**Welding robot on a floor track**

**Who it is for**
- Steel fabricators who weld long frames in small batches. They buy a complete six-axis robot arm on a floor track, with the welding set travelling along, from our catalogue through local system builders.
- 150 systems a year.

**What it must do**
- Carry 150 kg at the tool flange, with the wrist centre 3.2 m from the first axis.
- Travel at least 3.8 m, at 1 m/s or more.
- Turn its three main axes at 80°/s and its wrist axes at 100°/s, or faster.
- Return to a taught point within 0.1 mm.
- Swap the torch for a heavier tool without anyone lifting it. Leads may be unplugged by hand.

**Space and mass**
- Bay 7.5 m long; track at most 1.2 m wide.
- Fixtures stand along one side. Behind the track is a free aisle of 1 m.
- At most 3.5 t complete, without the control cabinet.

**Surroundings and safety**
- Two shifts among spatter and grinding dust, with greasing while it runs. Arm sealed to IP65.
- With motor power off, each arm joint can be freed by hand.
- A carriage that overruns at full speed is stopped at the track's end.

**It must fit**
- Tools to ISO 9409-1-160-6-M10.
- A concrete floor with M16 anchors.
- Our 400 A water-cooled MIG/MAG set, 290 × 625 mm on its base.
- A separate 400 V control cabinet, with all lines arriving at one end of the track.

**Cost**
- Build cost below €90,000, without the cabinet.

**Our shop and suppliers**
- We cut, bend, weld, turn, mill, print, paint and assemble. Suppliers offer castings, forgings, mouldings, extrusions, springs, gears, heat treatment, grinding, stamping and circuit boards.

**Design reasoning**

**1. What 150 kg at 3.2 m asks of the shoulder**

The shoulder axis stands 320 mm ahead of axis 1 and 780 mm above the base. A 1,280 mm lower arm and a forearm 1,592.5 mm long, set 200 mm above the elbow, follow. With the lower arm at its 85° limit, the wrist centre lies 320 + 1,275 + 1,605 = 3,200 mm out.

The payload alone asks 150 × 9.81 × 3.08 m = 4.5 kN m at the shoulder. With the arm's own weight I estimate 12.2 kN m.

**2. A spring bears most of it**

- *Motor alone:* it would need 12,200 / (203 × 0.85) = 71 N m continuously, and the reducer is rated at 7 kN m. Both grow a size, and so does the cost.
- *Counterweight:* 8.3 kN m at 0.6 m takes 1.4 t. That breaks the mass limit.
- *Spring balancer:* chosen. Three nested springs, 108 N/mm together and preloaded by 180 mm, pull on an ear 200 mm from the axis. At 85° they are 212 mm shorter: 392 × 108 = 42.4 kN, on a 196 mm lever, gives 8.3 kN m. Upright, the pull passes through the axis and gives no torque.

**3. Seven motors in four sizes**

Ratings are at the joint, with 85% efficiency and within the reducer's limits.

| Axis | Asked | Rated / peak |
|---|---|---|
| Track | 2.4 t with payload, at 2 m/s²: 4.8 kN | 5.4 / 15.5 kN |
| 1 | about 4,000 kg m² (estimate), to 100°/s in 0.9 s: 7.8 kN m | 3.1 / 7.9 kN m |
| 2 | 12.2 − 8.3 = 3.9 kN m at full reach; about 5.3 kN m leaning 30° to 45° (estimate) | 6.2 / 17.5 kN m |
| 3 | 4.3 kN m (estimate) | 4.9 / 12.3 kN m |
| 4, 5 | payload 0.2 m out: 0.3 kN m | 1.2 / 3.4 and 1.2 / 3.0 kN m |
| 6 | payload 0.4 m off axis: 0.59 kN m | 0.6 / 1.5 kN m |

The 30 N m motor of axes 1 and 3 would give axis 2 only 5.2 kN m, slightly less than it needs when leaning. Axis 2 therefore has a 36 N m motor on the same flange, 40 mm longer: 36 × 203 × 0.85 = 6.2 kN m. It takes about 13 × 36/30 = 15.6 A, which the arm's 16 A power plug still allows. Its 4 mm² cores are insulated for 90 °C and carry some 35 × 0.91 × 0.57 = 18 A at 40 °C, beside the leads of five other motors.

Speed caps the ratios: 90°/s through 203:1 is already 3,045 rpm. Bought cycloidal reducers bring their own main bearings, so axes 1, 2, 3 and 6 need no others.

**4. A wrist that still fits between fixtures**

A motor on axis 5 would stand some 130 mm out of the wrist's side. It lies across the wrist housing instead, and drives through two idlers under a cover. Motor 6 sits inside the tilting housing. Motor 4 lies beside the arm housing, which leaves a 45 mm way through axis 4 for the wrist's cables.

**5. Iron to the forearm, aluminium at the wrist**

One kilogram at the wrist costs 9.81 × 2.88 = 28 N m at the shoulder. The wrist and tilt housings are therefore A356; base, frame, lower arm, arm housing and forearm are ductile iron for stiffness.

The lower arm is a cored box, about 360 × 188 mm with 10 mm walls. Its section modulus is near 1,000,000 mm³, so the full 12.2 kN m gives some 12 N/mm², and below 20 with its rounded corners. Sand casting suits 150 a year: patterns are cheap, cores make the hollows, and little beyond the seats is machined. It asks for draft, even walls and core openings. Dies for pieces this large would not pay back.

**6. Moving 2.4 t along the floor**

Of 3.25 t at the heaviest, about 1 t of track stays put; with the payload, 2.4 t moves.

- *Ball screw:* a 5 m screw of 50 mm would whip at roughly 270 rpm. Even a 50 mm lead then gives only 0.2 m/s.
- *Rack and pinion:* chosen. A module 3 pinion of 44 teeth, behind a 20:1 gearbox, reaches 1.2 m/s.

Two size 45 rails stand 710 mm apart, and the four blocks 630 mm apart along them. Full reach along the track tips the carriage with about 14.6 kN m: 11.6 kN a block, plus 5.9 kN of weight and about 2 kN from the shelf at one side, or some 20 kN. The blocks are bought with a rating several times that.

The beds are flat bars, welded to box ties and machined afterwards. Bar and laser-cut plate keep the track and riser cheap.

**7. Stopping an overrun without a longer track**

At 1.2 m/s the loaded carriage brings ½ × 2,400 × 1.2² = 1.7 kJ. The drive may push on with 15.5 kN over 100 mm, another 1.6 kJ. Two 1.8 kJ hydraulic buffers at each end take both only if they share evenly, so the drive has to be cut first. They stand above the folded bellows, not behind them, which saves length. Limit cams mark the working travel 55 mm earlier.

**8. Spatter outside, oil inside**

Bellows and stainless covers shut in the rails, and rubber blades sweep the deck. A battery lubricator feeds the four blocks and the rack while the robot runs. The balancer's rod slides in bronze with graphite plugs, as its eye's bush has; a greased guide would need a halt for its nipple. Lip seals, O-rings and gaskets close the arm, except for the cable tube's mouth behind axis 4, which still needs its seal.

**9. Lines that follow every axis**

Supply lines come from the far end under a duct, and through an energy chain in the middle of the track. The arm's harness rises through axis 1.

Welding hoses through the forearm would end in the closed wrist, as axis 6 has no hollow way to the tool. They run outside, over a tray. A spring in a guide tube draws them back over 180 mm with about 50 to 240 N; beyond that a collar slips, so a wrist turn shouldn't tear them; the loop's length has to be tried.

**10. The plant rides behind the arm**

The welding set and a mast with the wire feeder stand on a shelf on the aisle side. This keeps the hoses short and the fixture side free. A tool changer leaves the torch on a fork at the carriage's end.

**Making**

- *Track, riser, shelf:* saw, laser, weld, then machine the seats.
- *Castings:* sand cast, machined at joints, painted.
- *Flanges, sleeves and most pins:* turned C45.
- *Ten gears:* 16MnCr5, hobbed, case-hardened, ground on the flanks by a gear shop.
- *Bought:* motors, reducers, the balancer's rod guide, track gearbox, rails, rack, chain, bellows, buffers, changer, torch and welding set.

**Assembly and service**

1. Join, level and anchor the track; fit decks, rails and rack.
2. Lower the carriage beyond the rack's end, run it in and slide its pinion sideways into mesh. Fit stops, covers, bellows and chain.
3. Bolt on base, axis 1 and turning frame.
4. Fit axis 2, the lower arm and the balancer, then motor 1.
5. Build the arm housing on the bench and join it at axis 3.
6. Add forearm and wrist.
7. Lay the harnesses, fill with oil, close the covers.
8. Add tray, tool and welding plant; calibrate.

The track drive and the grease cartridge come out through a covered opening in the riser.

**Check against the brief**

- *150 kg at 3.2 m:* reach met, 3,200 mm. Payload met by estimate: leaning 30° to 45° with the forearm level, axis 2 needs about 5.3 of its 6.2 kN m. With the load's centre 0.4 m ahead of the flange it needs 5.3 + 150 × 9.81 × 0.4 / 1,000 = 5.9 kN m. Axis 3 then needs 4.3 + 0.6 = 4.9 kN m, all it has, so more overloads it. The weights behind these sums have to be worked out before release.
- *Travel and speed:* met, 4.2 m at 1.2 m/s.
- *Axis speeds:* met, 90°/s and 120°/s at the slowest.
- *0.1 mm:* to be tested. It depends on the ground gear flanks, which our own shop cannot make.
- *Tool swap:* met for parking the torch. Hose pack and wire conduit are unplugged by hand. The pack's plug is then screwed onto a holder of turned plastic on the changer's arm side, because the lock's air comes through it. The conduit's loose end is strapped to the pack. A second changer half for the heavier tool has to be packed with each system. That tool still has no stand, so picking it up is missed. The stand has to be worked out for the tool's shape and mass, inside the arm's reach, and so has the plate that joins the tool to its changer half.
- *Bay:* met if the buyers can close the aisle while the robot runs, which has to be asked. The beds are 6.3 m long, and the chain's loop swings 0.2 m past one end. The track is 1.08 m wide, and the shelf reaches 0.79 m into the aisle. The arm can swing past these limits, so the controller has to keep it inside. The moving shelf leaves 0.21 m of the aisle free and could crush someone there. A fence must close off bay and aisle, with gates that cut motor power, and the controller's limits must be safety-rated, the arm's measuring board included.
- *Mass:* met, about 3.03 t planned of 3.5 t. Thick casting walls may bring it to 3.25 t, which leaves 0.25 t for the heavier tool's stand and plate.
- *IP65:* to be tested. First the cable tube's open 45 mm mouth behind axis 4 needs a seal round the harness, which isn't in the model yet.
- *Two shifts:* not shown; the life of reducers, rail blocks and balancer springs is still to be calculated.
- *Running greasing:* met. The lubricator feeds the track, and the balancer's rod guide and eye bush have graphite plugs and need no grease.
- *Joint release:* met, six guarded buttons, as long as the cabinet keeps the 24 V brake line live while motor power is off. A freed joint can drop, so the manual must have the arm slung first.
- *Overrun:* to be tested. The sum is 3.3 kJ against 3.6 kJ, and only if both buffers share it evenly. The limit switch therefore cuts the track motor's power in the 55 mm before the buffers, or 46 ms at 1.2 m/s, which leaves them 1.7 kJ. A key that has to be held bridges the switch for creeping back and for finding the track's zero. At 80% efficiency a full buffer pushes with 1,800 / 0.1 / 0.8 = 22.5 kN, 140 mm above the bed: 3.2 kN m. Two M12 screws, which must be ordered in class 10.9 and drawn up to 50 kN each, keep the 210 mm long end stop from lifting up to 2 × 50 × 0.21 / 6 = 3.5 kN m, and its 16 mm dowel bears the thrust.
- *Interfaces:* met by size: six M10 on a 160 mm circle, 17.5 mm holes for the M16 anchors, a 710 × 884 mm shelf under the welding set, all lines at the far end. The anchors' pull must still be calculated for the site.
- *€90,000:* not costed; suppliers' quotes must settle it before release. The balancer, few motor sizes, sand castings and plate track serve it.

Still open: the mast and wire buffer bar the arm from part of the rear, so the controller must limit axis 1. At long reach the wire buffer swings after the arm, and needs a guide if it can strike anything. With two wrist axes at their ends together, the hose pack bends too tightly to dwell there: it needs a longer loop, or the controller must bar those poses.

The model below lacks the heavier tool's stand and plate, which must be added before its release. It also holds only the torch's changer half, so the second one must be added to its parts list. The fence has to suit each site, so the system builder supplies it, and our manual demands it.

design.py (build123d, millimetres) builds the pieces and their assembly, and ends with product, the parts list, where each made piece names the folder of its shop programs. Its other words: bodies: what moves as one, the first standing still; joins: how the copies of a body hold; joints: a tree, each at 0 in the pose drawn; holds_by: the pair that keeps a setting, or hand, or load; stops: copies that meet at the end of a range; loops: pins that close a linkage; couples: gears, screws, belts and cables; springs: their two ends; cables: drawn only; order: each copy with the way it comes from, and how far; show: about six seconds of the product at work; stands: false if it is held, hung or bolted down; mounted: what a wall, door or bench holds; slings: cloth or cord fast to two bodies; yearly: how many are made in a year; spec: the ratings, loads, sizes and flows of such a product; drives: what moves each axis; tools: tool points with their payload; unit: two parts of one bought reducer or screw; harnesses: wires and cables with their ends, holds and runs, cut to length; tolerances: datums, sizes and fits that matter, by piece. Part 1 of 8:

FILE: design.py
"""Six-axis welding arm, 150 kg at 3.2 m, on a floor track with its welding plant."""

import functools
import math
from bisect import bisect
from itertools import accumulate, pairwise
from typing import NamedTuple

from build123d import *


WAYS = {"+X": (1, 0, 0), "-X": (-1, 0, 0), "+Y": (0, 1, 0), "-Y": (0, -1, 0), "+Z": (0, 0, 1), "-Z": (0, 0, -1)}


class Level(NamedTuple):
    """A flat face: the way it looks and its coordinate. Points on it are (y, z), (x, z) or (x, y)."""

    way: str
    at: float

    @property
    def normal(self):
        return Vector(WAYS[self.way])

    @property
    def plane(self):
        return {"X": Plane.YZ.offset(self.at), "Y": Plane.XZ.offset(-self.at), "Z": Plane.XY.offset(self.at)}[self.way[1]]

    @property
    def back(self):
        return Level(("-" if self.way[0] == "+" else "+") + self.way[1], self.at)

    def raised(self, by):
        return Level(self.way, self.at + (by if self.way[0] == "+" else -by))

    def point(self, u=0, v=0):
        return self.plane.from_local_coords((u, v, 0))

    def spot(self, u=0, v=0, turn=0):
        """A place on the face: z stands out of it, and x is turned from u toward v."""
        across = self.point(*polar(1, turn)) - self.point()
        return Plane(self.point(u, v), x_dir=across, z_dir=self.normal).location

    def spots(self, points):
        return [self.spot(*point) for point in points]


class Holes(NamedTuple):
    """Like holes from one face. kind: drill, blind (an oil way), tap, ream, sink (flat floor), seat (a fit, with a lead-in) or groove (for an O-ring)."""

    kind: str
    level: Level
    points: list
    d: float
    depth: float
    rough: float = 0  # the diameter that is open before this cut
    fine: float = 0  # a fine thread's pitch

    @property
    def pitch(self):
        return self.fine or PITCH[self.d]


class ORing(NamedTuple):
    """Its groove squeezes it by a quarter, and is four fifths full."""

    bore: float
    cord: float

    @property
    def mean(self):
        return self.bore + self.cord

    @property
    def deep(self):
        return 0.75 * self.cord

    @property
    def wide(self):
        return self.cord / 0.75


class Motor(NamedTuple):
    size: float
    length: float
    flange: float
    corners: float
    pilot: float
    circle: float
    screw: int
    shaft: float
    end: float  # the keyed shaft end: across and long
    stub: float
    socket: float  # from the flange face back to the power and the feedback socket
    socket_high: float
    socket_pitch: float
    rated: float
    peak: float
    kg: float
    stator: float  # across its laminations


class Reducer(NamedTuple):
    flange_d: float
    body_d: float
    carrier_d: float
    input_d: float
    width: float
    flange_from: float  # both flange faces, measured back from the output face
    flange_to: float
    case_bolts: tuple  # circle, count, thread
    out_bolts: tuple
    ratio: float
    rated: float
    kg: float
    through: bool = False  # its output is bolted through, from the input side


class Gear(NamedTuple):
    module: float
    teeth: int
    width: float
    shift: float = 0

    @property
    def pitch_r(self):
        return self.module * self.teeth / 2

    @property
    def tip_r(self):
        return self.pitch_r + self.module * (1 + self.shift)


class Section(NamedTuple):
    """A length of track: two beds, welded to a tie and two ribs at each end of each bay."""

    long: float
    bays: int

    def stations(self, margin):
        return row((self.long - 2 * margin) / self.bays, self.bays + 1)

    def ends(self, margin):
        return both(self.long / 2 - margin)


def polar(radius, angle, about=(0, 0)):
    return (about[0] + radius * math.cos(math.radians(angle)), about[1] + radius * math.sin(math.radians(angle)))


def ring(circle, count, about=(0, 0), turn=0):
    """A bolt circle whose holes straddle the axes."""
    return [polar(circle / 2, turn + 360 * (k + 0.5) / count, about) for k in range(count)]


def grid(us, vs):
    return [(u, v) for u in us for v in vs]


def both(value, about=0):
    return (about - value, about + value)


def row(pitch, count, about=0):
    return [about + pitch * (k - (count - 1) / 2) for k in range(count)]


def face_groove(level, seal):
    return Holes("groove", level, [(0, 0)], seal.mean + seal.wide, seal.deep, seal.mean - seal.wide)


def plug_holes(level, points, depth):
    return Holes("tap", level, points, PLUG[0], depth, fine=PLUG[1])


def dowel_holes(level, points, dowel):
    return Holes("ream", level, points, dowel[0], dowel[1] / 2 + 1)


def zero_seat(level, point):
    """One of an axis's two calibration seats: at the axis's zero, a two-pin gauge enters both."""
    return Holes("ream", level.raised(1), [point], 8, 11)


def output_bolts(reducer, centre=(0, 0)):
    """Bolts that go right through a carrier stand in three groups, between its crankshafts."""
    circle, count, _ = reducer.out_bolts
    return [polar(circle / 2, angle, centre) for post in (0, 120, 240) for angle in row(22, count // 3, post)] if reducer.through else ring(circle, count, centre)


def output_dowel(reducer, level, centre=(0, 0)):
    return dowel_holes(level, [polar(reducer.out_bolts[0] / 2, 180, centre)], SMALL_DOWEL)


def heading(start, end):
    return math.degrees(math.atan2(end[1] - start[1], end[0] - start[0]))


def oblong(u0, u1, v0, v1, r):
    """A rounded rectangle as an outline. An outline is a list of circles (u, v, r), anticlockwise, with a band round them."""
    return [(u0 + r, v0 + r, r), (u1 - r, v0 + r, r), (u1 - r, v1 - r, r), (u0 + r, v1 - r, r)]


# ---- Shop standards
CENTRE = [(0, 0)]
PITCH = {3: 0.5, 4: 0.7, 5: 0.8, 6: 1, 8: 1.25, 10: 1.5, 12: 1.75, 16: 2, 20: 2.5, 24: 3}
CLEAR = {3: 3.2, 4: 4.5, 5: 5.5, 6: 6.6, 8: 9, 10: 11, 12: 13.5, 16: 17.5, 20: 22, 24: 26}
HEAD = {3: 5.5, 4: 7, 5: 8.5, 6: 10, 8: 13, 10: 16, 12: 18, 16: 24, 20: 30}  # ISO 4762
SOCKET = {3: 2.5, 4: 3, 5: 4, 6: 5, 8: 6, 10: 8, 12: 10, 16: 14, 20: 17}
SINK = {5: 9.5, 6: 11, 8: 15, 10: 18, 12: 20, 16: 26, 20: 34}
DRAFT = 1.5
LEAD_IN = 0.8
PLAY = 0.06  # off a spigot
TIGHT, BUSH_TIGHT = 0.03, 0.06  # on a ground shank or a bearing ring, and on a bush, a pin or a seat in aluminium
PILOT_DEEP = 4
SMALL_DOWEL, LARGE_DOWEL = (8, 20), (16, 40)  # ISO 2338
SMALL_DIAMOND, LARGE_DIAMOND = (*SMALL_DOWEL, 2), (*LARGE_DOWEL, 4)  # the free half is relieved to two lands, so wide: it only clocks what a pilot or a round dowel centres
DIAMOND_PLAY = 0.12  # over the lands, which lets the hole lie 0.2 off each way toward the centre
KEYS = {16: (5, 5, 3, 2.3), 28: (8, 7, 4, 3.3), 32: (10, 8, 5, 3.3)}  # DIN 6885, by shaft: wide, high, depth in the shaft and in the hub
TOOLING_HOLE = 8.5  # for the screws that hold a large piece on the mill
BACKLASH = 0.06  # modules
FLANK_GRADE = "ISO 1328 grade 5"  # every steel gear has its flanks ground after hardening: the fastest mesh runs at 17 m/s

# ---- Axes
BASE_Z = 580
SHOULDER = (320, 780)
LOWER_ARM = 1280
ELBOW_RISE = 200
FOREARM = 1592.5
FLANGE_OUT = 200
TURN_1, TILT_5, ROLL_6 = 48, 42, 0

# ---- Drives
LARGE = Motor(170, 350, 18, 228, 130, 200, 12, 40, 32, 40, 305, 10, 48, 30, 90, 27, 146)
STRONG = LARGE._replace(length=390, rated=36, peak=108, kg=31)  # for axis 2, on the same flange
MIDDLE = Motor(150, 290, 15, 196, 130, 170, 10, 35, 28, 40, 250, 10, 48, 21, 60, 17, 108)
SMALL = Motor(110, 188, 12, 148, 95, 130, 8, 22, 16, 36, 83, 4, 24, 7, 20, 6.5, 80)
SHAFT_SHOULDER = 5  # from a motor's flange face
LEAD_HOOD = (60, 36, 44)  # motor 6 has flying leads, which leave this hood toward its rear: from the axis, from the flange face, wide
REDUCER_1 = Reducer(440, 380, 300, 150, 125, 30, 70, (410, 16, 12), (250, 12, 16), 35.6, 3140, 80)
REDUCER_2 = Reducer(395, 350, 300, 50, 170, 55, 105, (374, 20, 12), (210, 16, 16), 203, 7000, 102)
REDUCER_3 = Reducer(325, 280, 240, 50, 138, 40, 80, (304, 16, 12), (180, 12, 16), 193, 4900, 57)
REDUCER_4 = Reducer(252, 204, 168, 78, 76, 22, 46, (230, 16, 10), (130, 12, 10), 33.6, 1400, 19.5, through=True)
REDUCER_5 = Reducer(208, 170, 140, 50, 80, 32, 56, (190, 12, 8), (108, 12, 10), 102, 1200, 13.5, through=True)
REDUCER_6 = Reducer(183, 150, 120, 28, 70, 23, 45, (167, 8, 8), (76, 8, 10), 121, 600, 9)
THROUGH_SINK = 21
REDUCER_KEEPS = 0.85  # efficiency
TRACK_RATIO = 20
TRACK_PINION = Gear(3, 44, 27)
PINION_1, WHEEL_1 = Gear(2.5, 41, 28), Gear(2.5, 145, 25)
PINION_4, WHEEL_4 = Gear(2, 45, 18), Gear(2, 90, 18)  # with an idler between them
PINION_5, IDLER, WHEEL_5 = Gear(2, 40, 18), Gear(2, 60, 18), Gear(2, 80, 18)
SMALL_BEARING = (20, 47, 14)  # NUP204 C3, as both rings are pressed: bore, outside, width
CLIP_GROOVE = (19, 1.3)  # for a circlip DIN 471 20 x 1.2: across, wide
FRONT_BEARING = (120, 180, 28)  # NU1024, packed with grease; the reducer's main bearings locate the shaft
CHEEK_BEARING = (80, 110, 16)  # 61916 of clearance C4, as both rings are pressed
SLEEVE_SEAL, TUBE_SEAL, HUB_SEAL, CHEEK_SEAL = (100, 120, 12), (140, 160, 13), (55, 80, 8), (80, 100, 10)
SLEEVE_O_RING, NOSE_O_RING = ORing(95.5, 3), ORing(195, 3)
LIP_PRESS = 0.4  # a seal's lip is this much smaller than its shaft, a side
BUFFER = (60, 30, 10, 25)  # across, high, thread, stud
THIN_BUFFER_HIGH = 15  # the rear stop of axis 2: it is squeezed hard before the arm reaches the balancer
PLUG = (16, 1.5, 10.5)  # DIN 908 M16 x 1.5: thread, pitch, length under the sealing ring
TAPER_PLUG = (10, 1, 8)  # DIN 906 M10 x 1
CLAMP_STUD = (8, 12)
CLAMP_RISE = {30: 30, 28: 45, 22: 26, 14: 20, 7: 11}  # bundle: its centre above the clamp's seat
HOSE_BUNDLE = 22  # the hose pack in its sleeve; up the arm it lies beside the arm's harness, in twin clamps

# ---- Track
END_SECTION, MIDDLE_SECTION = Section(2310, 3), Section(1680, 2)
TRACK_MID, TRACK_HALF, SEAMS = -1330, MIDDLE_SECTION.long / 2 + END_SECTION.long, MIDDLE_SECTION.ends(0)
NEAR_Y, FAR_Y = both(TRACK_HALF - END_SECTION.long / 2, TRACK_MID)
SECTIONS = [(END_SECTION, NEAR_Y), (END_SECTION, FAR_Y), (MIDDLE_SECTION, TRACK_MID)]
TIE_IN, RIB_IN, SHEET_IN = 105, 45, 2  # from a section's ends
RAIL_X = 355
BED_X, BED_HIGH = (-75, 55), 40  # from the rail's centre, outward
SOLE = (100, 100, 5)  # a plate under each anchor and its levelling screw
LAND_HIGH = 5  # rail and rack are pushed against the two sides of a land
RAIL = (45, 38, 2730)  # size 45 profile rail: wide, high, long; two are butted on each side
RAIL_PITCH, RAIL_SINK = 105, 17
RAIL_HOLES = row(RAIL_PITCH, RAIL[2] // RAIL_PITCH)
BLOCK = (86, 170, 60)
BLOCK_HOLES = grid(both(30), both(40))
BLOCKS = grid(both(RAIL_X), both(315))
RACK = (29, 29, 488)  # wide, high, teeth; its butted lengths are drawn as one
RACK_X = -280  # the pitch line
RACK_BOLT, RACK_SINK = 16, 9  # behind the pitch line
RACK_PITCH = 2 * RAIL_PITCH
RACK_HOLES = row(RACK_PITCH, 22)
LAND_X = (RACK[0] - TRACK_PINION.module - RACK_X - RAIL_X, -RAIL[0] / 2)
TIE = (80, 30, 4, 2 * (RAIL_X + BED_X[0]))  # box section, long
DECK, DECK_SCREWS = (TIE[3] - 2 * SHEET_IN, 3), both(110)
DECK_TOP = Level("+Z", SOLE[2] + TIE[1] + DECK[1])
BED_TOP = Level("+Z", BED_HIGH)
ANCHOR_X, ANCHOR_SINK = 36, 17  # for M16 floor anchors, which the site supplies to suit its concrete
LEVELLER, LEVELLER_OFF = (16, 30), 35  # a set screw beside each anchor
BED_SIDE, BED_MID = Level("+X", BED_X[1]), 22
SPLICE, SPLICE_HOLES = (76, 30, 12), grid(both(22), [BED_MID])  # the sections are dowelled and bolted end to end
BED_EARTH = (-62, END_SECTION.long / 2 - 40)  # the track's own earth
COVER_X, COVER_SHEET, COVER_SKIRT_Z, COVER_SCREWS = (RAIL_X + BED_X[1], 540), 4, 10, (440, 510)
RIB_TOP = Level("+Z", 127)
COVER_TOP = RIB_TOP.raised(COVER_SHEET)
RIB_THICK = 12
STRINGER = (10, 40)  # from rib to rib, under the cover's edge; it shuts the bellows' outer side
STRAP = (114, 120, 2)
PLEATS, PLEAT_FLANK, CLOTH, CUFF = 49, 50, 1, 25  # each bellows opens to 4800 and folds to 200
BELLOWS_X, BELLOWS_TOP, BELLOWS_CORNER, BELLOWS_HEM = (275, COVER_X[0] - 2), 99, 24, DECK_TOP.at + 1  # at the bottom of a fold
BELLOWS_FRAME, BELLOWS_SCREWS = (243, 131, 3), grid(both(14, RAIL_X), [110])  # inner edge, top, sheet
STOP = (44, 2 * RAIL_PITCH, 165)  # it carries a bellows' fixed end
STOP_SEAT, STOP_BOLTS = Level("+Z", 141), grid([0], both(RAIL_PITCH / 2))
STOP_Y = TRACK_HALF - STOP[1] / 2  # from the track's middle
STOP_FACE = Level("-Y", -STOP[1] / 2)
DAMPER, DAMPER_STUD, PLUNGER = (50, 220, 100), (20, 20), (18, 32, 15)  # across, long, stroke; rod, head, head thick
DAMPER_Z = 180  # clear of the folded bellows
STOP_CUTS = [
    Holes("sink", Level("+Z", STOP[2]), STOP_BOLTS, SINK[12], STOP[2] - STOP_SEAT.at),
    Holes("drill", STOP_SEAT, STOP_BOLTS, CLEAR[12], STOP_SEAT.at),
    dowel_holes(Level("-Z", 0), CENTRE, LARGE_DOWEL),
    Holes("tap", STOP_FACE, [(0, DAMPER_Z - BED_HIGH)], DAMPER_STUD[0], DAMPER_STUD[1] + 5),
    Holes("tap", STOP_FACE, [(x - RAIL_X, z - BED_HIGH) for x, z in BELLOWS_SCREWS], 6, 12),
]
CHAIN, CHAIN_HEAD = (128, 52, 9, 60), 40  # wide, high, side plate, link pitch
CHAIN_LANES = {"Robot cables": (-34, 34), "Welding supply": (4, 29), "Air": (30, 10), "Valve control": (44, 6)}  # x, bundle
CHAIN_BEND_Y, CHAIN_FIXED_Y, CHAIN_TOP_Z = -2750, NEAR_Y + END_SECTION.ends(TIE_IN)[1] + CHAIN_HEAD / 2, 400
TRAY, TRAY_HOLES = (184, 24, 3), grid(both(76), END_SECTION.ends(TIE_IN))  # wide, high, sheet
CHAIN_LOW_Z = DECK_TOP.at + TRAY[2] + CHAIN[1] / 2
CHAIN_FOOT, CHAIN_FOOT_HOLES = DECK_TOP.raised(TRAY[2] + 8), [(x, NEAR_Y + y) for x, y in TRAY_HOLES[1::2]]
CHAIN_HEAD_HOLES = grid(both(80), both(18, CHAIN_TOP_Z))
LANE_CLAMP, LANE_SCREWS, LANE_SINK = 30, grid(both(58), [0]), 14  # split clamps for the chain's lines, on the track's middle tie and on the carriage
DUCT = (118, 51, 3, 88)  # from the chain's fixed end to the track's far end: wide, high, sheet, half width over its feet
HALF_DUCT = Section((MIDDLE_SECTION.long - LANE_CLAMP) / 2, 1)
HALF_DUCTS_Y = both((HALF_DUCT.long + LANE_CLAMP) / 2)

# ---- Carriage
CARRIAGE_HALF = 450
STRIKER = (40, 70, 80)  # on each corner of the floor, for the buffers
WORKING_TRAVEL = 2100  # each way, to the limit cams; the buffers are met 55 further on
TRAVEL = both(STOP_Y + STOP_FACE.at - DAMPER[1] - DAMPER[2] - PLUNGER[2] - CARRIAGE_HALF, TRACK_MID)
LIMIT_CAM = (24, 200, 32)  # on the deck, one at each end; the near one's edge is the track's zero too
LIMIT_CAM_Y, LIMIT_CAM_BOLTS = WORKING_TRAVEL + LIMIT_CAM[1] / 2, grid([0], both(70))  # from the track's middle
LIMIT_X, LIMIT_Y, LIMIT_SWITCH, LIMIT_GAP = 208, 340, (18, 1, 92), 4  # inductive, M18 x 1
FLOOR_HALF, FLOOR_THICK, FLOOR_SINK = 398, 20, 10.5  # over the blocks
FLOOR_SHEET, BLOCK_SEAT_X = 22, RAIL_X - BLOCK[0] / 2 - 1  # the seats are milled after welding
FLOOR_TOP = Level("+Z", BED_HIGH + BLOCK[2] + FLOOR_THICK)
LIMIT_NUT = FLOOR_TOP.at - DECK_TOP.at - LIMIT_CAM[2] - LIMIT_GAP
PLATE_THICK, TOP_THICK = 25, 23
ADAPTER_TOP = Level("+Z", BASE_Z)
RISER_TOP = ADAPTER_TOP.raised(-PLATE_THICK)
RISER_EAVES = RISER_TOP.at - TOP_THICK
RISER_HALF, RISER_WAIST, RISER_KNEE, RISER_FLARE = 392, 297, 280, 19
END_THICK, SIDE_THICK = 15, 10
END_FACE = Level("-Y", -CARRIAGE_HALF)
END_FACES = (END_FACE, Level("+Y", CARRIAGE_HALF))
LANE_HEAD_Y = END_FACE.at - CHAIN_HEAD + LANE_CLAMP / 2
HATCH = (600, 300)  # for the welding torch
SERVICE_WAY = (235, 195, 465)  # half width, z from and to: the track's drive goes in and out here
SERVICE_LAP, SERVICE_SHEET, SERVICE_SCREWS = 26, 3, grid(row(200, 3), (SERVICE_WAY[1] - 14, SERVICE_WAY[2] + 14))
SIDE_PORT = (150, 110)  # cable way: up from the knee, across
CARRIAGE_EARTH = (-110, -370)
ADAPTER_HALF, ADAPTER_WAY = 372, 260  # the hose pack comes up through its middle
ADAPTER_BOLTS = grid(both(120), both(340)) + grid(both(345), both(170))
BASE_BOLTS = [polar(400, corner + side) for corner in (45, 135, 225, 315) for side in both(7.5)]
ADAPTER_DOWELS, BASE_DOWELS = grid([0], both(340)), [polar(400, corner) for corner in (45, 225)]
DRIVE_AT = (RACK_X + TRACK_PINION.pitch_r, 0)
GEARBOX = (140, 190, 15, 170, 139)  # wide, foot length, foot, high, pilot
GEARBOX_BOLTS = grid(both(45), both(80))
GEARBOX_MOTOR, GEARBOX_MOTOR_Z = Level("+X", 100), 95
TRACK_PINION_Z, TRACK_PINION_HIGH, GEARBOX_OUT_D = 42, 42, 80
TRACK_PINION_BOLTS = ring(63, 10)
WIPER = (580, 20, 30, 150)  # long, thick, high, z
WIPER_HOLES = grid(both(200), [WIPER[3]])
WIPER_BLADE, WIPER_NOTCH = 5, (118, 97)  # thick; half width and top of the way for chain and duct
FELT, FELT_AXLE = Gear(3, 18, 24), (12, 10, 8)  # greases the rack; its axle: across, thread, height over the floor
FELT_AT, FELT_Z = (RACK_X + FELT.pitch_r, 170), 44
LUBRICATOR, LUBRICATOR_AT, LUBRICATOR_BOLTS = (110, 60, 160, 6), (0, 290), grid(both(66), [-35])  # wide, high without and with its cartridge, foot
GREASE_OUTLET_Z, GREASE_PORT_Z, GREASE_WAY = 35, 89, 14  # on the lubricator; on a block's end cap; the hole in the floor
GREASE_WAYS, GREASE_CLAMPS = grid(both(260), both(390)), grid([0], (130, -130))
SHELF_X, SHELF_BEAM, SHELF_SHEET = (620, 1330), (50, 100, 4), 12
SHELF_TOP = Level("+Z", 173)
SHELF_ARM = [(264, 530), (264, 364), (392, 364), (466, 208), (SHELF_X[0], 75), (800, 75), (800, 215), (722, 260), (722, 400), (590, 400), (430, 530)]
SHELF_RIB, SHELF_RIB_SLOPE = (320, 12, 40), 42  # long, thick, high; three stiffen each arm's outer face
SHELF_RIBS = [(538, 398), (561, 305), (590, 207)]
SHELF_ARM_THICK, SHELF_ARM_BOLTS = 20, [(286, 506), (286, 447), (338, 452), (320, 398)]
SHELF_ARM_DOWELS = [(364, 508), (284, 384)]
MAST_BEAM = (80, SHELF_BEAM[1], 5, 2 * (CARRIAGE_HALF - SHELF_BEAM[0]))  # under the mast, from one shelf beam to the other: box section, long
WELDER_AT, WELDER, COOLER_HIGH = (945, -125), (290, 625, 475), 235
WELDER_BOLTS = grid(both(160), both(240))
SHELF_CLAMP_AT = (650, 30)  # for the hose pack
WELDER_SOCKETS, WELDER_SOCKET_Z, WELDER_SOCKET = row(85, 3), 257, 16
COOLER_PORTS, COUPLING = grid((-95, -45), [70]), (22, 16)  # flow and return, on the cooler's back: across, long
MAST_AT, MAST, MAST_LONG = (1215, 300), 90, 3920
MAST_FOOT, MAST_FOOT_BOLTS, MAST_CORES = (150, 25), grid(both(60), both(60)), grid(both(27), both(27))
MAST_Z = SHELF_TOP.at + MAST_FOOT[1]
JIB_LONG, GUSSET = 620, (260, 8)
GUSSET_MAST, GUSSET_JIB = grid([27], (-40, -220)), grid((-90, -180), [27 - MAST / 2])  # from the mast's top
FEEDER, FEEDER_Z, SPOOL = (215, 280, 740), 945, (290, 65, 150)  # spool cover: across, deep, z
FEEDER_BOLTS = grid([27], (-20, FEEDER[2] + 20))
REEL_X, REEL = 610, (190, 70, 40)  # across, wide, hanger
WIRE_BUFFER_AT, WIRE_BUFFER_THICK, WIRE_NOZZLE = (REEL_X, MAST_AT[1] + MAST_CORES[-1][0], 2795), 70, 45
WIRE_BUFFER, WIRE_BUFFER_EYE = [(-135, 10, 45), (-60, -75, 35), (70, -95, 40), (175, -25, 25), (0, 15, 115)], (0, 140)
WIRE_OUTLET, WIRE_COUPLING, WIRE_UNION = Level("-X", -160), 75, (34, 22, WIRE_NOZZLE, 1.5)  # the union's thread, from, to, pitch
STAND_X, STAND_SHEET, STAND_HEEL = (245, 385), 12, -379
STAND_FACE = END_FACE.raised(180)  # so far ahead that the wrist parks the tool outside the arm's dead zone, and the frame swings clear of the parked torch
STAND_BOLTS = grid((270, 360), (-398, -444))
STAND_BAR = (310, 785, 45, 728)  # from, to, square, z
STAND_BAR_BOLTS, FORK_BOLTS = grid((322, 362), [STAND_BAR[3]]), grid((490, 735), [STAND_BAR[3]])
FORK = (440, 785, 955, 855, 10)  # from, to, horns, saddle, thick
HORN = 48  # wide
PARKING_HALF = 145
HORNS_X = both(PARKING_HALF, sum(FORK[:2]) / 2)
HORN_SEAT, HORN_SEAT_BOLTS = (40, 15, 924, 968, 1000), grid(both(10), [937])  # wide, thick, and z of its foot, the parked pin and its top
PARKING_PIN = (12, 16, 10, 16, 18, 9)  # ISO 7379: shoulder, thread and head, each across and long
GAUGE_PIN_X, GAUGE_PIN_HIGH = 380, 110  # the torch's tip is checked against its point
VALVE_BOX = (510, 150, 130, 70)  # x, wide, high, deep
VALVE_BOX_BOLTS = grid(both(55, VALVE_BOX[0]), [STAND_BAR[3] - 8])

# ---- Base and connector box, from the middle of the base face
OUT_1 = Level("-Z", 205)  # each reducer's output face
HUB_FLOOR = 35  # the wall that is bolted to a main reducer
BASE_TOP = OUT_1.back.raised(PILOT_DEEP)
BASE_SOLE = Level("-Z", 0)
BASE_SKIN = [(0, 0), (256, 0), (252, 118), (222, 190), (200, 200), (196, BASE_TOP.at), (0, BASE_TOP.at)]
BASE_ROOM = [(0, -10), (238, -10), (233, 100), (185, 116), (176, OUT_1.at - HUB_FLOOR - 3), (0, OUT_1.at - HUB_FLOOR - 3)]
FOOT = (432, 92, 49, 22)  # reach, half width, high, rib
FOOT_SEAT = Level("+Z", 46)
NOTCH = (16, 206, 44, 135)  # count, inner radius, wide, floor
TUNNEL_FACE, TUNNEL = Level("-X", -330), (125, 165, 26)  # half width, high, wall
FRONT_LUG, STOP_LUG = (305, 50, 185), (322, 19, 240)  # reach, half width, top
BOX_BOLTS = grid(both(111), (55, 125))
SLEEVE_BOLTS = ring(124, 4)
BASE_CEILING = OUT_1.raised(HUB_FLOOR)
DRAIN_FACE, DRAIN_AT, DRAIN_R = Level("-Y", -234), (0, 186), 66  # axis 1 drains from beside the cable sleeve
DRAIN_D = PLUG[0] - PLUG[1]
BASE_ZEROS = [zero_seat(Level("+Y", 253), (0, 100))]  # on the left, between two feet and a quarter turn from the stop pin
BASE_CUTS = [
    Holes("seat", BASE_TOP, CENTRE, REDUCER_1.carrier_d, PILOT_DEEP),
    Holes("seat", OUT_1.back, CENTRE, SLEEVE_SEAL[0] + PLAY, HUB_FLOOR),
    Holes("sink", FOOT_SEAT.raised(4), BASE_BOLTS, 46, 4),
    Holes("sink", FOOT_SEAT, BASE_BOLTS, CLEAR[24], FOOT_SEAT.at),
    Holes("sink", BASE_CEILING.raised(4), CENTRE, 290, 4),
    Holes("seat", BASE_CEILING, CENTRE, SLEEVE_SEAL[0] + PLAY, 4),
    Holes("drill", OUT_1.back, output_bolts(REDUCER_1), CLEAR[16], HUB_FLOOR),
    Holes("tap", BASE_CEILING, SLEEVE_BOLTS, 6, 13),
    Holes("tap", TUNNEL_FACE, BOX_BOLTS, 8, 16),
    dowel_holes(BASE_SOLE, BASE_DOWELS, LARGE_DOWEL),
    output_dowel(REDUCER_1, OUT_1.back),
    Holes("blind", OUT_1.back, [(0, -DRAIN_R)], 12, OUT_1.at - DRAIN_AT[1]),
    Holes("sink", DRAIN_FACE.raised(6), [DRAIN_AT], 26, 6),
    plug_holes(DRAIN_FACE, [DRAIN_AT], 14),
    Holes("blind", DRAIN_FACE, [DRAIN_AT], DRAIN_D, DRAIN_D / 2 - DRAIN_FACE.at - DRAIN_R),
    Holes("drill", Level("+Z", FOOT[2]), ring(720, 4), TOOLING_HOLE, FOOT[2] + 4),
]
BOX_X, BOX_HALF, BOX_Z, BOX_SHEET = (-627, TUNNEL_FACE.at), 182, (20, 190), 4
BOX_FLOOR, BOX_REAR = Level("+Z", BOX_Z[0] + BOX_SHEET), Level("-X", BOX_X[0])
BOX_WAY, GLAND_BORE = 60, 29  # the harness leaves through a split grommet
BOX_RIM, BOX_GASKET, LID_SHEET = (18, 6), (2, 1.6), 2  # wide and thick; free and squeezed
LID_SCREWS = grid(row(BOX_X[1] / 2 - BOX_X[0] / 2 - 11, 3, sum(BOX_X) / 2), both(BOX_HALF - 11)) + grid((BOX_X[0] + 11, BOX_X[1] - 11), both(57))
BUTTON_FACE, BUTTONS = Level("-Y", -BOX_HALF), grid(row(36, 6, sum(BOX_X) / 2), [125])  # the brake release, axes 1 to 6
BUTTON_CAP, BUTTON_TRAVEL, BUTTON_TABS = (12, -0.5, 2.3), 2.5, (4, 7)  # across, from, to; pitch and length
BUTTON, BUTTON_WELL, BUTTON_GUARD = (16, 26), 26, (232, 46, 8)  # thread and depth; across; long, high, thick
PORTS = [(0, 110), (112, 130)]  # power and signal
PORT, PORT_ENDS, PORT_FLANGE, PORT_SCREWS = (64, 36), (-12, 28), (104, 48, 5), grid(both(43), [0])
MEASURING_BOARD, MEASURING_AT = (140, 90), (-490, 112)
CELL_AT = (54, 7)  # its holder's middle on that board
BRAKE_BOARD, BRAKE_AT = (140, 70), (-470, -100)
BOARD_THICK, BOARD_MARGIN, STANDOFF = 1.6, 5, 12
BOX_CLAMP, EARTH_STUD_AT, EARTH_STUD_SEAT = (-360, 0), (-560, -38), 8

# ---- Turning frame, from the middle of the base face
FRAME_SOLE = OUT_1.raised(-REDUCER_1.flange_to)
FRAME_R, FRAME_DECK = 236, 396
GEAR_ROOM_TOP = 365
MOTOR_1_FACE, MOTOR_1_ANGLE = Level("+Z", 387), 143
MOTOR_1_AT = polar(PINION_1.pitch_r + WHEEL_1.pitch_r, MOTOR_1_ANGLE)
OUT_2 = Level("-Y", -175)
DRUM_FACE, DRUM_R = OUT_2.raised(-REDUCER_2.flange_to), 208
MOTOR_2_FACE, MOTOR_2_SEAT, DRUM_LIP = Level("+Y", 35), oblong(*both(88, SHOULDER[0]), *both(88, SHOULDER[1]), 12), 62
FRAME_WALL = 14
# rows up the frame's neck: z, x from and to, y from and to, fullness
FRAME_ROWS = [(335, 52, 225, -140, 170, 4), (425, 56, 362, -128, 185, 5), (540, 64, 450, -95, 135, 6), (660, 90, 502, -66, 85, 6), (770, 122, 522, -62, 56, 6)]
CHEEK_Y = 222
FRAME_CHEEK = [(86, 408, 28), (185, 445, 62), (222, 545, 88), (240, 612, 52), (112, 632, 32)]
CHEEK_ROWS = [(0, 6, 64), (70, 4, 56), (125, 2.5, 34), (175, 1.2, 11), (CHEEK_Y, 0, 0)]  # y, growth all round, flare of its front
FRAME_SCOOP = [(352, 512, 14), (398, 566, 14), (346, 566, 14)]
FRAME_SLOT = [(108, 435, 21), (108, 535, 21)]
# the rim that sweeps from the drum's lip down the neck to the turntable: x, z, its crest's y
FRAME_RIM = [(*polar(190, angle, SHOULDER), crest) for angle, crest in ((95, 50), (70, 70), (45, 84), (20, 98), (-5, 112), (-30, 128))]
FRAME_RIM += [(455, 600, 148), (408, 520, 174), (348, 452, 198), (275, 404, 217), (190, 384, 230), (100, 378, 238), (20, 376, 222)]
RIM_HALF = 10
MOTOR_1_BOWL = [(FRAME_DECK, 192, 24), (372, 192, 24), (348, 160, 32), (326, 100, 42), (310, 32, 36)]  # z, the circle through its corners' centres, their radius
BOWL_ROOM, BOWL_FLOOR = [(*MOTOR_1_AT, 48), (-250, 20, 24), (-150, 20, 24)], 340  # the gear room reaches into the bowl
LIFTING_LUG, LIFTING_EYE = [(280, 978, 10), (360, 978, 10), (342, 1020, 12), (298, 1020, 12)], (SHOULDER[0], 1008)
LIFTING_FACE = Level("+Y", 36)
FRAME_WINDOW = [(0, 490, 52)]  # core way
BALANCER_Y, TRUNNION = -258, (-349, 720)
EAR_R = 200
BALANCER_SLOPE = heading(TRUNNION, SHOULDER)
EAR_AT = polar(-EAR_R, BALANCER_SLOPE)  # from axis 2
# rows up the balancer's cradle, which leans back: from the trunnions, to the right from and to, behind, ahead, fullness
CRADLE_ROWS = [(-445, -55, 125, -35, 80, 3), (-380, -45, 215, -78, 82, 3), (-310, -12, 320, -102, 82, 3.5), (-230, 14, 420, -110, 80, 4), (-130, 25, 480, -94, 72, 4.5),
               (-10, 26, 490, -70, 68, 5), (68, 26, 490, -68, 68, 5)]
CRADLE_WELL = [(-385, -10, 160, -48, 40, 3), (-310, 16, 278, -74, 52, 3), (-230, 42, 380, -82, 52, 3.5), (-140, 54, 446, -68, 46, 3.5), (-60, 84, 432, -40, 34, 3)]
CRADLE_LEAN, CRADLE_TROUGH = 25, (194, 70, 19)  # the trough's radius, its waist's half length, and the angle by which it opens for the barrel's swing
CRADLE_EYE = (184, 240, 56)  # from the barrel's axis to its inner and its outer face; radius
CRADLE_FACES = [Level("-Y", BALANCER_Y - CRADLE_EYE[1]), Level("+Y", BALANCER_Y + CRADLE_EYE[1])]
TRUNNION_PIN_D, TRUNNION_PIN_FLANGE, TRUNNION_PIN_BOLTS = 56, (100, 10), (80, 4)
CRADLE_CUTS = [holes for face in CRADLE_FACES for holes in (
    Holes("seat", face, [TRUNNION], TRUNNION_PIN_D, CRADLE_EYE[1] - CRADLE_EYE[0] + 1), Holes("tap", face, ring(*TRUNNION_PIN_BOLTS, TRUNNION), 8, 18))]
CRADLE_DRAIN = Holes("drill", Level("-X", -288), [(-90, 361)], 12, 58)
STOP_PIN_AT, STOP_PIN_SEAT = (276, 0), Level("-Z", 330)
STOP_PIN_D, STOP_PIN_1, STOP_PIN_3 = 45, (122, 60), (62, 50)  # standing out, and seated; a pin bends in a crash, and is then changed
STOP_BOSS_R, STOP_SCREW, STOP_GROOVE = 42, (10, 20), (22, 11, 2)  # a set screw, and its groove: from the pin's inner end, wide, deep
STOP_SCREW_1 = Holes("tap", Level("+X", STOP_PIN_AT[0] + STOP_BOSS_R + 1), [(0, STOP_PIN_SEAT.at + STOP_PIN_1[1] - STOP_GROOVE[0], 90)], 10, 25)
LUG_R = 235  # where the buffers of axis 2 meet the drum's lugs
LUG_ANGLES = ((-30, -52), (190, 206))  # struck end, tail
TRUNK_CLAMP, TRUNK_CLAMP_AT = Level("-X", CLAMP_RISE[28]), (0, 780)  # the harness twists over the 0.7 m below it
LOOP_CLAMP_AT = (10, -205)
OIL_PLUG_1, OIL_PLUGS_2 = (-45, -110), [polar(145, angle, SHOULDER) for angle in (75, 315)]
LEVEL_FACE, LEVEL_AT = Level("-Y", 2 - FRAME_R), (0, 345)  # the oil level of axis 1
ZERO_2_RISE = 20
FRAME_ZEROS = [zero_seat(Level("+Y", FRAME_R), (0, 295)), zero_seat(Level("+X", SHOULDER[0] + DRUM_R - 1), (-50, SHOULDER[1] + ZERO_2_RISE))]
FRAME_CUTS = [
    Holes("seat", FRAME_SOLE, CENTRE, REDUCER_1.body_d, 52, REDUCER_1.body_d - 8),
    Holes("seat", Level("-Z", GEAR_ROOM_TOP), CENTRE, SLEEVE_SEAL[1], SLEEVE_SEAL[2], 104),
    Holes("sink", STOP_PIN_SEAT.raised(8), [STOP_PIN_AT], STOP_PIN_D + 9, 8),
    Holes("seat", STOP_PIN_SEAT, [STOP_PIN_AT], STOP_PIN_D, STOP_PIN_1[1]),
    Holes("seat", DRUM_FACE, [SHOULDER], REDUCER_2.body_d, 60, REDUCER_2.body_d - 12),
    Holes("sink", MOTOR_2_FACE.raised(4), OIL_PLUGS_2, 30, 4),
    Holes("seat", MOTOR_2_FACE, [SHOULDER], LARGE.pilot, 6),
    Holes("sink", MOTOR_2_FACE.raised(-6), [SHOULDER], 60, 34),
    Holes("sink", MOTOR_1_FACE.raised(10), [MOTOR_1_AT], LARGE.corners + 4, 10),
    Holes("seat", MOTOR_1_FACE, [MOTOR_1_AT], LARGE.pilot, 6),
    Holes("sink", MOTOR_1_FACE.raised(-6), [MOTOR_1_AT], 114, 52),
    Holes("sink", MOTOR_1_FACE.raised(10), [LOOP_CLAMP_AT, OIL_PLUG_1], 30, 10),
    Holes("tap", FRAME_SOLE, ring(*REDUCER_1.case_bolts[:2]), 12, 24),
    Holes("tap", DRUM_FACE, ring(*REDUCER_2.case_bolts[:2], SHOULDER), 12, 24),
    Holes("tap", MOTOR_2_FACE, ring(LARGE.circle, 4, SHOULDER), 12, 20),
    Holes("tap", MOTOR_1_FACE, ring(LARGE.circle, 4, MOTOR_1_AT, MOTOR_1_ANGLE), 12, 20),
    Holes("sink", LEVEL_FACE.raised(3), [LEVEL_AT], 26, 3),
    plug_holes(LEVEL_FACE, [LEVEL_AT], 14),
    Holes("drill", LEVEL_FACE, [LEVEL_AT], DRAIN_D, 42),
    Holes("drill", LIFTING_FACE, [LIFTING_EYE], 18, LIFTING_FACE.at),
    Holes("tap", TRUNK_CLAMP, [TRUNK_CLAMP_AT], 8, 15),
    Holes("tap", MOTOR_1_FACE, [LOOP_CLAMP_AT], 8, 15),
    plug_holes(MOTOR_1_FACE, [OIL_PLUG_1], 27),
    plug_holes(MOTOR_2_FACE, OIL_PLUGS_2, 42),
    Holes("drill", MOTOR_2_FACE, ring(LARGE.circle, 4, SHOULDER), TOOLING_HOLE, 42),
    Holes("drill", Level("+Z", FRAME_DECK), [polar(212, angle) for angle in (90, 247.5, 292.5)], TOOLING_HOLE, FRAME_DECK - FRAME_SOLE.at + 10),
]
WHEEL_1_Z, WHEEL_1_BOLTS, WHEEL_1_WINDOWS, INPUT_1_BORE = 334, ring(128, 8), (246, 8, 72), 106

# ---- Balancer, along z from its trunnions
BARREL, BARREL_BEAD = (290, 8, -365, 265), 5  # across, wall, from, to; a bead thickens it at the trunnions and the cap
NOSE = 45
ROD_D, ROD_GUIDE, ROD_GUIDE_BOLTS = 45, (55, 40, 86, 20), ring(71, 4)  # guide: across, long, and its flange likewise
ROD_WIPER = (ROD_D, 55, 7)  # bore, outside, wide
ROD_REACH = math.dist(TRUNNION, SHOULDER) - EAR_R
PISTON_Z, PISTON_BOSS = (-336, -320), 16
PISTON_AIR_HOLES, PISTON_AIR_HOLE = ring(88, 4), 16  # they join the rooms before and behind the piston
GUIDE_RING, PISTON_GAP, BORED = (9.7, 2.5), 0.8, 270  # ISO 10766: wide, thick; round the piston; the length of the bore that is machined
EYE = (44, 44, 95)  # radius, thick, shank
EYE_BUSH, EYE_PLAY = (50, 60, EYE[1]), 0.08  # ISO 4379: its bore is E6 as bought and closes to H8, as drawn, when it is pressed in
CRADLE_BEARING = (50, 75, 35, 28, 66)  # GE50, ISO 12240-1: bore, outside, inner and outer ring's width, sphere
SPRING_FITTED, SPRING_FREE, SPRING_STEP = 565, 745, 5  # each spring is centred on a step of its own, at both ends
SPRINGS = {"Outer": (28, 268, 8), "Middle": (22, 206, 11), "Inner": (17, 156, 15)}  # wire, outside, active coils; 108 N/mm together
SPRING_FEET = {which: PISTON_Z[1] + k * SPRING_STEP for k, which in enumerate(SPRINGS)}
CAP_BOLTS = ring(BARREL[0] - BARREL[1] + BARREL_BEAD, 12)

# ---- Lower arm, from axis 2
OUT_3 = Level("-Y", -230)
ELBOW = (0, LOWER_ARM)
ARM_WALL = 10
# rows up the arm: z, to the right from and to, x from and to, fullness
ARM_ROWS = [(-152, 194, 318, -150, 158, 5), (70, 194, 356, -146, 186, 5), (160, 194, 394, -136, 218, 5), (330, 226, 426, -118, 248, 6), (600, 236, 424, -114, 246, 6),
            (920, 236, 414, -120, 230, 6), (1130, 236, 410, -144, 206, 6), (1230, 236, 408, -154, 186, 5), (1438, 236, 406, -157, 170, 5)]
ARM_ENDS = {"start": 152, "end": 158, "count": 40}
HUB_2_FACE, HUB_3_FACE = OUT_2.back.raised(PILOT_DEEP), OUT_3.back.raised(PILOT_DEEP)
HUB_2 = [(0, 0, 182), (68, 234, 34), (0, 244, 34), (-68, 234, 34), (*EAR_AT, 56)]
HUB_3 = [(0, LOWER_ARM, 150), (-84, LOWER_ARM - 182, 36), (0, LOWER_ARM - 200, 36), (150, LOWER_ARM - 140, 44)]
HUB_2_THICK, HUB_3_THICK = 66, 42
HUB_2_MOUTH, HUB_3_MOUTH = 250, 224
EAR_FACE = Level("-Y", BALANCER_Y + EYE[1] / 2 + 7)
ARM_PORTS, ARM_PORT_D = [(45, 580), (45, 845)], 76
ARM_CLAMP_FACE = Level("+Y", -386)
ARM_BOSSES, ARM_BOSS_FACE = grid(both(62, 45), both(72, 580)), Level("+Y", -242)
ARM_FRONT_TAPS = [Holes("tap", Level("+X", x), [(-328, z)], 10, 24) for x, z in ((251, 685), (239, 915))]  # in bosses, for a dress pack's brackets
BUFFER_BLOCK = ((-44, 20), 60, 60)  # from its back to the buffer's seat, wide, high
BLOCK_BOLTS, BLOCK_DOWELS = grid([5], both(16)), grid([-27], both(16))
BUFFER_RISE = 34
STOP_3_R, STOP_3_ANGLE = 198, 50
# face, axis, radius, angle, side; the first, with the thin buffer, is met 1 degree beyond the working range, the others 3 degrees
BUFFERS = [(HUB_2_FACE, (0, 0), LUG_R, 109, 1), (HUB_2_FACE, (0, 0), LUG_R, 77, -1), (HUB_3_FACE, ELBOW, STOP_3_R, 254.5, -1), (HUB_3_FACE, ELBOW, STOP_3_R, 315.5, 1)]
BUFFER_BOSSES = [polar(radius, angle - 3 * side, axis) for _, axis, radius, angle, side in BUFFERS[2:]]  # inside the arm, at the elbow
BLOCK_TAPS, BLOCK_PINS = ([(face, [polar(u, angle + 90 * side, polar(radius + v, angle, axis)) for u, v in points]) for face, axis, radius, angle, side in BUFFERS] for points in (BLOCK_BOLTS, BLOCK_DOWELS))
ARM_ZEROS = [zero_seat(Level("+X", HUB_2[0][2]), (HUB_2_FACE.at - 11, ZERO_2_RISE)), zero_seat(Level("-X", -HUB_3[0][2]), (HUB_3_FACE.at - 9, LOWER_ARM))]
HUBS = [(OUT_2, (0, 0), output_bolts(REDUCER_2)), (OUT_3, ELBOW, output_bolts(REDUCER_3, ELBOW))]  # with an oil plug in the middle
HUB_SPOT_FACES = [Holes("sink", out.raised(HUB_FLOOR + 4), [centre, *bolts], SINK[16], 4) for out, centre, bolts in HUBS]
HUB_OIL_WAYS = [Holes("sink", out.back, [centre], 40, 6) for out, centre, _ in HUBS]
ARM_CUTS = [
    Holes("seat", HUB_2_FACE, CENTRE, REDUCER_2.carrier_d, PILOT_DEEP),
    Holes("seat", HUB_3_FACE, [ELBOW], REDUCER_3.carrier_d, PILOT_DEEP),
    Holes("sink", Level("+Y", -234), ARM_PORTS, ARM_PORT_D, 24),
    Holes("sink", ARM_CLAMP_FACE.raised(8), ARM_PORTS, 30, 8),
    Holes("sink", ARM_BOSS_FACE.raised(9), ARM_BOSSES, 26, 9),
    Holes("sink", EAR_FACE.raised(8), [EAR_AT], 92, 8),
    Holes("seat", EAR_FACE, [EAR_AT], EYE_BUSH[0], 48),
    Holes("drill", HUB_2_FACE, [EAR_AT], CLEAR[12], 12),
    *[Holes("drill", out.back, bolts, CLEAR[16], HUB_FLOOR) for out, _, bolts in HUBS],
    *[plug_holes(out.raised(HUB_FLOOR), [centre], 26) for out, centre, _ in HUBS],
    Holes("tap", ARM_CLAMP_FACE, ARM_PORTS, 8, 15),
    Holes("tap", ARM_BOSS_FACE, ARM_BOSSES, 12, 18),
    *ARM_FRONT_TAPS,
    *[Holes("tap", face, points, 12, 23) for face, points in BLOCK_TAPS],
    *[dowel_holes(face, points, LARGE_DOWEL) for face, points in BLOCK_PINS],
    output_dowel(REDUCER_2, OUT_2.back),
    output_dowel(REDUCER_3, OUT_3.back, ELBOW),
]

# ---- Arm housing, from the forearm's axis above axis 3
AXIS_3 = (0, -ELBOW_RISE)
ELBOW_FACE, MOTOR_3_FACE = OUT_3.raised(-REDUCER_3.flange_to), Level("+Y", -70)
ELBOW_DRUM = [(*AXIS_3, 170), (128, 0, 50), (0, 10, 58), (-128, 0, 50)]
ELBOW_LOBE = [(88, -126, 30), (120, -108, 22)]
NOSE_FACE, NOSE_R = Level("+X", 240), 122
GEAR_FACE, GEAR_FLOOR, MOTOR_4_FACE = Level("-X", -330), Level("-X", -272), Level("+X", -245)
HOUSING_SKIN = [(0, -260), (108, -260), (104, -200), (104, 110), (NOSE_R, 185), (NOSE_R, NOSE_FACE.at), (0, NOSE_FACE.at)]
HOUSING_ROOM = [(0, -290), (87, -290), (87, -225), (89, -215), (89, 160), (84, 175), (84, NOSE_FACE.at + 10), (0, NOSE_FACE.at + 10)]
MOTOR_4_AT = (210, -25)
OUT_4, TRAIN_4 = GEAR_FLOOR.back.raised(REDUCER_4.flange_from), GEAR_FACE  # the reducer's output face, and the gears' front faces
STAGE_1, STAGE_2, MOTOR_4_OFF = PINION_4.pitch_r + IDLER.pitch_r, IDLER.pitch_r + WHEEL_4.pitch_r, math.hypot(*MOTOR_4_AT)

IDLER_4_AT = polar(STAGE_2, heading((0, 0), MOTOR_4_AT) - math.degrees(math.acos((STAGE_2**2 + MOTOR_4_OFF**2 - STAGE_1**2) / (2 * STAGE_2 * MOTOR_4_OFF))))
GEAR_CASE = [(0, 0, 150), (*IDLER_4_AT, 100), (256, -98, 58), (262, 0, 58), (252, 36, 58)]
GEAR_RIM, GEAR_CASE_THICK, GEAR_COVER_DEEP, GEAR_COVER_WALL = 21, 93, 52, 14
GEAR_COVER_BACK = GEAR_FACE.raised(GEAR_COVER_DEEP)
GEAR_COVER_SEAT = GEAR_FACE.raised(24)  # under the screw heads
GEAR_COVER_BOLTS = [polar(GEAR_CASE[k][2] - 10, angle, GEAR_CASE[k]) for k, angle in ((0, 80), (0, 135), (0, 185), (0, 232), (1, 265), (2, 320), (3, 0), (4, 75))]
GEAR_COVER_DOWELS = [polar(GEAR_CASE[k][2] - 10, angle, GEAR_CASE[k]) for k, angle in ((0, 160), (2, 355))]
IDLER_4_SEAT, IDLER_4_BOSS = GEAR_FLOOR.raised(-2), Level("+X", -352)  # its shaft is held in the housing and in the cover
OIL_PLUG_3, OIL_PLUGS_4 = polar(-116, 90, AXIS_3), [(250, 20), (124, -143)]  # axis 4: fill and level, drain
STOP_3_AT = polar(STOP_3_R, STOP_3_ANGLE, AXIS_3)
STOP_SCREW_3 = Holes("tap", Level("+X", 177), [(ELBOW_FACE.at + STOP_PIN_3[1] - STOP_GROOVE[0], STOP_3_AT[1])], 10, 32)
DRIVE_FLANGE_D, DRIVE_FLANGE_THICK = 176, 24
HOUSING_ZEROS = [zero_seat(Level("-X", -ELBOW_DRUM[0][2] - 1), (-108, AXIS_3[1])), zero_seat(Level("+Y", NOSE_R), (205, 0))]
PAD_TOP, PADS, PAD_BOLTS = Level("+Z", 130), (205, 90, -130), both(30)
WRIST_CLAMP_FACE, WRIST_CLAMP_AT = Level("+Z", 118), (-258, 120)
MOTOR_3_SEAT = oblong(-88, 88, AXIS_3[1] - 136, AXIS_3[1] + 88, 12)
RING_BOLTS = ring(224, 8)
HOUSING_CUTS = [
    Holes("seat", ELBOW_FACE, [AXIS_3], REDUCER_3.body_d, 53, REDUCER_3.body_d - 8),
    Holes("seat", MOTOR_3_FACE, [AXIS_3], LARGE.pilot, 6),
    Holes("sink", MOTOR_3_FACE.raised(-6), [AXIS_3], 60, 16),
    Holes("seat", NOSE_FACE, CENTRE, FRONT_BEARING[1] + PLAY, FRONT_BEARING[2], 168),
    face_groove(NOSE_FACE, NOSE_O_RING),
    Holes("sink", GEAR_FLOOR.raised(6), CENTRE, REDUCER_4.flange_d + 2, 6, 174),
    Holes("seat", GEAR_FLOOR, CENTRE, REDUCER_4.body_d, 16, 174),
    Holes("sink", GEAR_FLOOR.raised(-16), CENTRE, DRIVE_FLANGE_D + 4, 38, 174),
    Holes("sink", GEAR_FLOOR, [IDLER_4_AT], 34, 2),
    Holes("ream", IDLER_4_SEAT, [IDLER_4_AT], 16, 16),
    Holes("sink", GEAR_FLOOR, [MOTOR_4_AT], MIDDLE.pilot, 37),
    Holes("back", MOTOR_4_FACE.raised(10), [MOTOR_4_AT], MIDDLE.corners + 4, 10, MIDDLE.pilot),
    Holes("sink", WRIST_CLAMP_FACE.raised(12), [WRIST_CLAMP_AT], 26, 12),
    Holes("tap", ELBOW_FACE, ring(*REDUCER_3.case_bolts[:2], AXIS_3), 12, 24),
    Holes("seat", ELBOW_FACE, [STOP_3_AT], STOP_PIN_D, STOP_PIN_3[1]),
    Holes("tap", MOTOR_3_FACE, ring(LARGE.circle, 4, AXIS_3), 12, 24),
    plug_holes(MOTOR_3_FACE, [OIL_PLUG_3], 25),
    Holes("tap", NOSE_FACE, RING_BOLTS, 8, 20),
    Holes("tap", GEAR_FLOOR, ring(*REDUCER_4.case_bolts[:2]), 10, 19),
    Holes("tap", GEAR_FLOOR, ring(MIDDLE.circle, 4, MOTOR_4_AT), 10, 31),
    Holes("tap", GEAR_FACE, GEAR_COVER_BOLTS, 8, 19),
    dowel_holes(GEAR_FACE, GEAR_COVER_DOWELS, SMALL_DOWEL),
    Holes("tap", PAD_TOP, grid(PADS, PAD_BOLTS), 10, 21),
    Holes("tap", WRIST_CLAMP_FACE, [WRIST_CLAMP_AT], 8, 15),
]
WHEEL_4_BOLTS, INPUT_4_BORE, CABLE_BORE = ring(68, 6), 57, 45
SHAFT_END, SHAFT_D = OUT_4.at + DRIVE_FLANGE_THICK, 110
SHAFT_DOWEL, *SHAFT_BOLTS = ring(86, 12)
RING_THICK, LOCKNUT_THICK = 18, 22
JOINT_R, JOINT_FLANGE, JOINT_BOLTS, JOINT_PILOT = 102, 18, ring(182, 12), 150
JOINT_DOWEL = [(-math.hypot(*JOINT_BOLTS[0]), 0)]
EXTENDER_X = (290, 725)
LOOP_BAR = (50, 12, -380, 60)  # wide, thick, y from and to
LOOP_BAR_CLAMPS = (-355, -115)
HOSE_TRAY = (170, 64, 4, -170, 590)  # wide, high, sheet, x from and to
TRAY_FOOT = (50, 60, 110)  # wide, high, long
HOSE_TRAY_FLOOR = PAD_TOP.raised(TRAY_FOOT[1] + HOSE_TRAY[2])
GUIDE = (58, 33, 175, 30)  # outer radius, bore radius, centre height, thick
GUIDES_X, GUIDE_BOLTS = (545, 250), both(30)
GUIDE_TUBE = (90, 3, 8)  # across, wall, seat depth
COLLAR, COLLAR_STROKE = (52, 83.5, 30), 180  # on the hose pack, inside the guide tube: bore, outside, long
COLLAR_NOSE = 65  # it guides the spring, and ends the stroke on the front trumpet
RETURN_SPRING, RETURN_FREE = (4.5, 76, 11), 300  # wire, outside, active coils: it draws the pack back with 51 to 238 N
RETURN_FITTED = GUIDES_X[0] - GUIDES_X[1] - GUIDE[3] + 2 * GUIDE_TUBE[2] - COLLAR[2]
TRUMPET, TRUMPET_SHANK = (56, 100, 34), 20  # throat, across, long
LINER_SIDE, LINER_CLAMPS = Level("+Y", HOSE_TRAY[0] / 2), grid((40, 500), [44])
PACK_SIDE, PACK_CLAMP, PACK_RISE = Level("-Y", -HOSE_TRAY[0] / 2), (20, 44), 30  # the clamp points up, and holds the loop off the gear cover

# ---- Wrist, from its centre
WRIST_FACE = Level("-X", EXTENDER_X[1] - FOREARM)
WRIST_R, FORK_GAP, FORK_DEEP = 121, 102, 240
LEFT_FACE, RIGHT_FACE = Level("+Y", 170), Level("-Y", -205)
LEFT_FLOOR, RIGHT_FLOOR = Level("+Y", 130), Level("-Y", -174)
OUT_5 = Level("+Y", -94)
MOTOR_5_FACE = Level("+Y", -150)
IDLERS = [(-WHEEL_5.pitch_r - k * IDLER.pitch_r, 0) for k in (1, 3)]
MOTOR_5_AT = (IDLERS[1][0] - IDLER.pitch_r - PINION_5.pitch_r, 0)
TRAIN_5 = Level("-Y", -182)  # the gears' inner faces
# rows across the wrist: y, nose radius, tail's x, half height and corner radius
WRIST_ROWS = [(LEFT_FACE.at, 118, -612, 110, 92), (150, WRIST_R, -618, 116, 96), (95, WRIST_R, -612, 116, 94), (-100, WRIST_R, -585, 110, 92), (-170, WRIST_R, -500, 110, 98), (RIGHT_FACE.at, WRIST_R, -445, 106, 96)]
WRIST_WALL, WRIST_RIM = 11, 15
WRIST_COVER, COVER_LIP, COVER_BEVEL, COVER_WALL = 26, 6, 34, 7  # its crown and its lip, high; the bevel between them, wide
GASKET, GASKET_SQUEEZED = 1, 0.8
COVER_NOSE, COVER_CREASES = 11, (-180, -62)  # between two creases the crown falls to the nose's height
COVER_DIMPLES = grid([-228], both(37)) + grid([-472], both(27))
NECK_SKIN = [(0, WRIST_FACE.at), (JOINT_R, WRIST_FACE.at), (JOINT_R, -838), (86, -820), (84, -740), (88, -620), (98, -540), (98, -480), (0, -480)]
NECK_ROOM = [(0, WRIST_FACE.at - 10), (70, WRIST_FACE.at - 10), (70, -830), (74, -800), (76, -620), (80, -440), (0, -440)]
CHEEK_CLAMP_AT = (-235, 55)
SOCKET_WALL, SOCKETS_6 = Level("-X", -70), grid([151], (42, 79))  # the sockets of motor 6 stand in the open, under the left cover
SOCKET_BRACKET, SOCKET_SCREWS = (2, 40, 37, 24, 97), grid([-98], (32, 88))  # sheet, foot, high, z from and to
SOCKET_THREAD, SOCKET_MOUTH, SOCKET_TAIL = (20, 1.5, 7), 12, 20  # thread, pitch, long; ahead of the wall and behind it
OIL_PLUGS_5 = grid([-310], both(48))  # drain and fill
PLUG_BOSS = (17, 12)  # behind each, from the cover's crown: radius, high
WRIST_ZEROS = [zero_seat(Level("+Z", WRIST_R), (0, 116))]
TILT_HALF, TILT_R, TILT_BOSS_R, TILT_REAR = 98, 96, 80, -126
OUT_6 = Level("+X", 170)
TILT_FACE, MOTOR_6_FACE = Level("+X", 91), Level("-X", SMALL.socket)
TILT_ROOM, TILT_PILOT = 124, 154
TILT_WALL, TILT_VAULT_R = 22, 60  # the room is vaulted above and below the motor, which keeps the wall even
TRUNNION_BOLTS, TRUNNION_BORE = ring(66, 6), 52
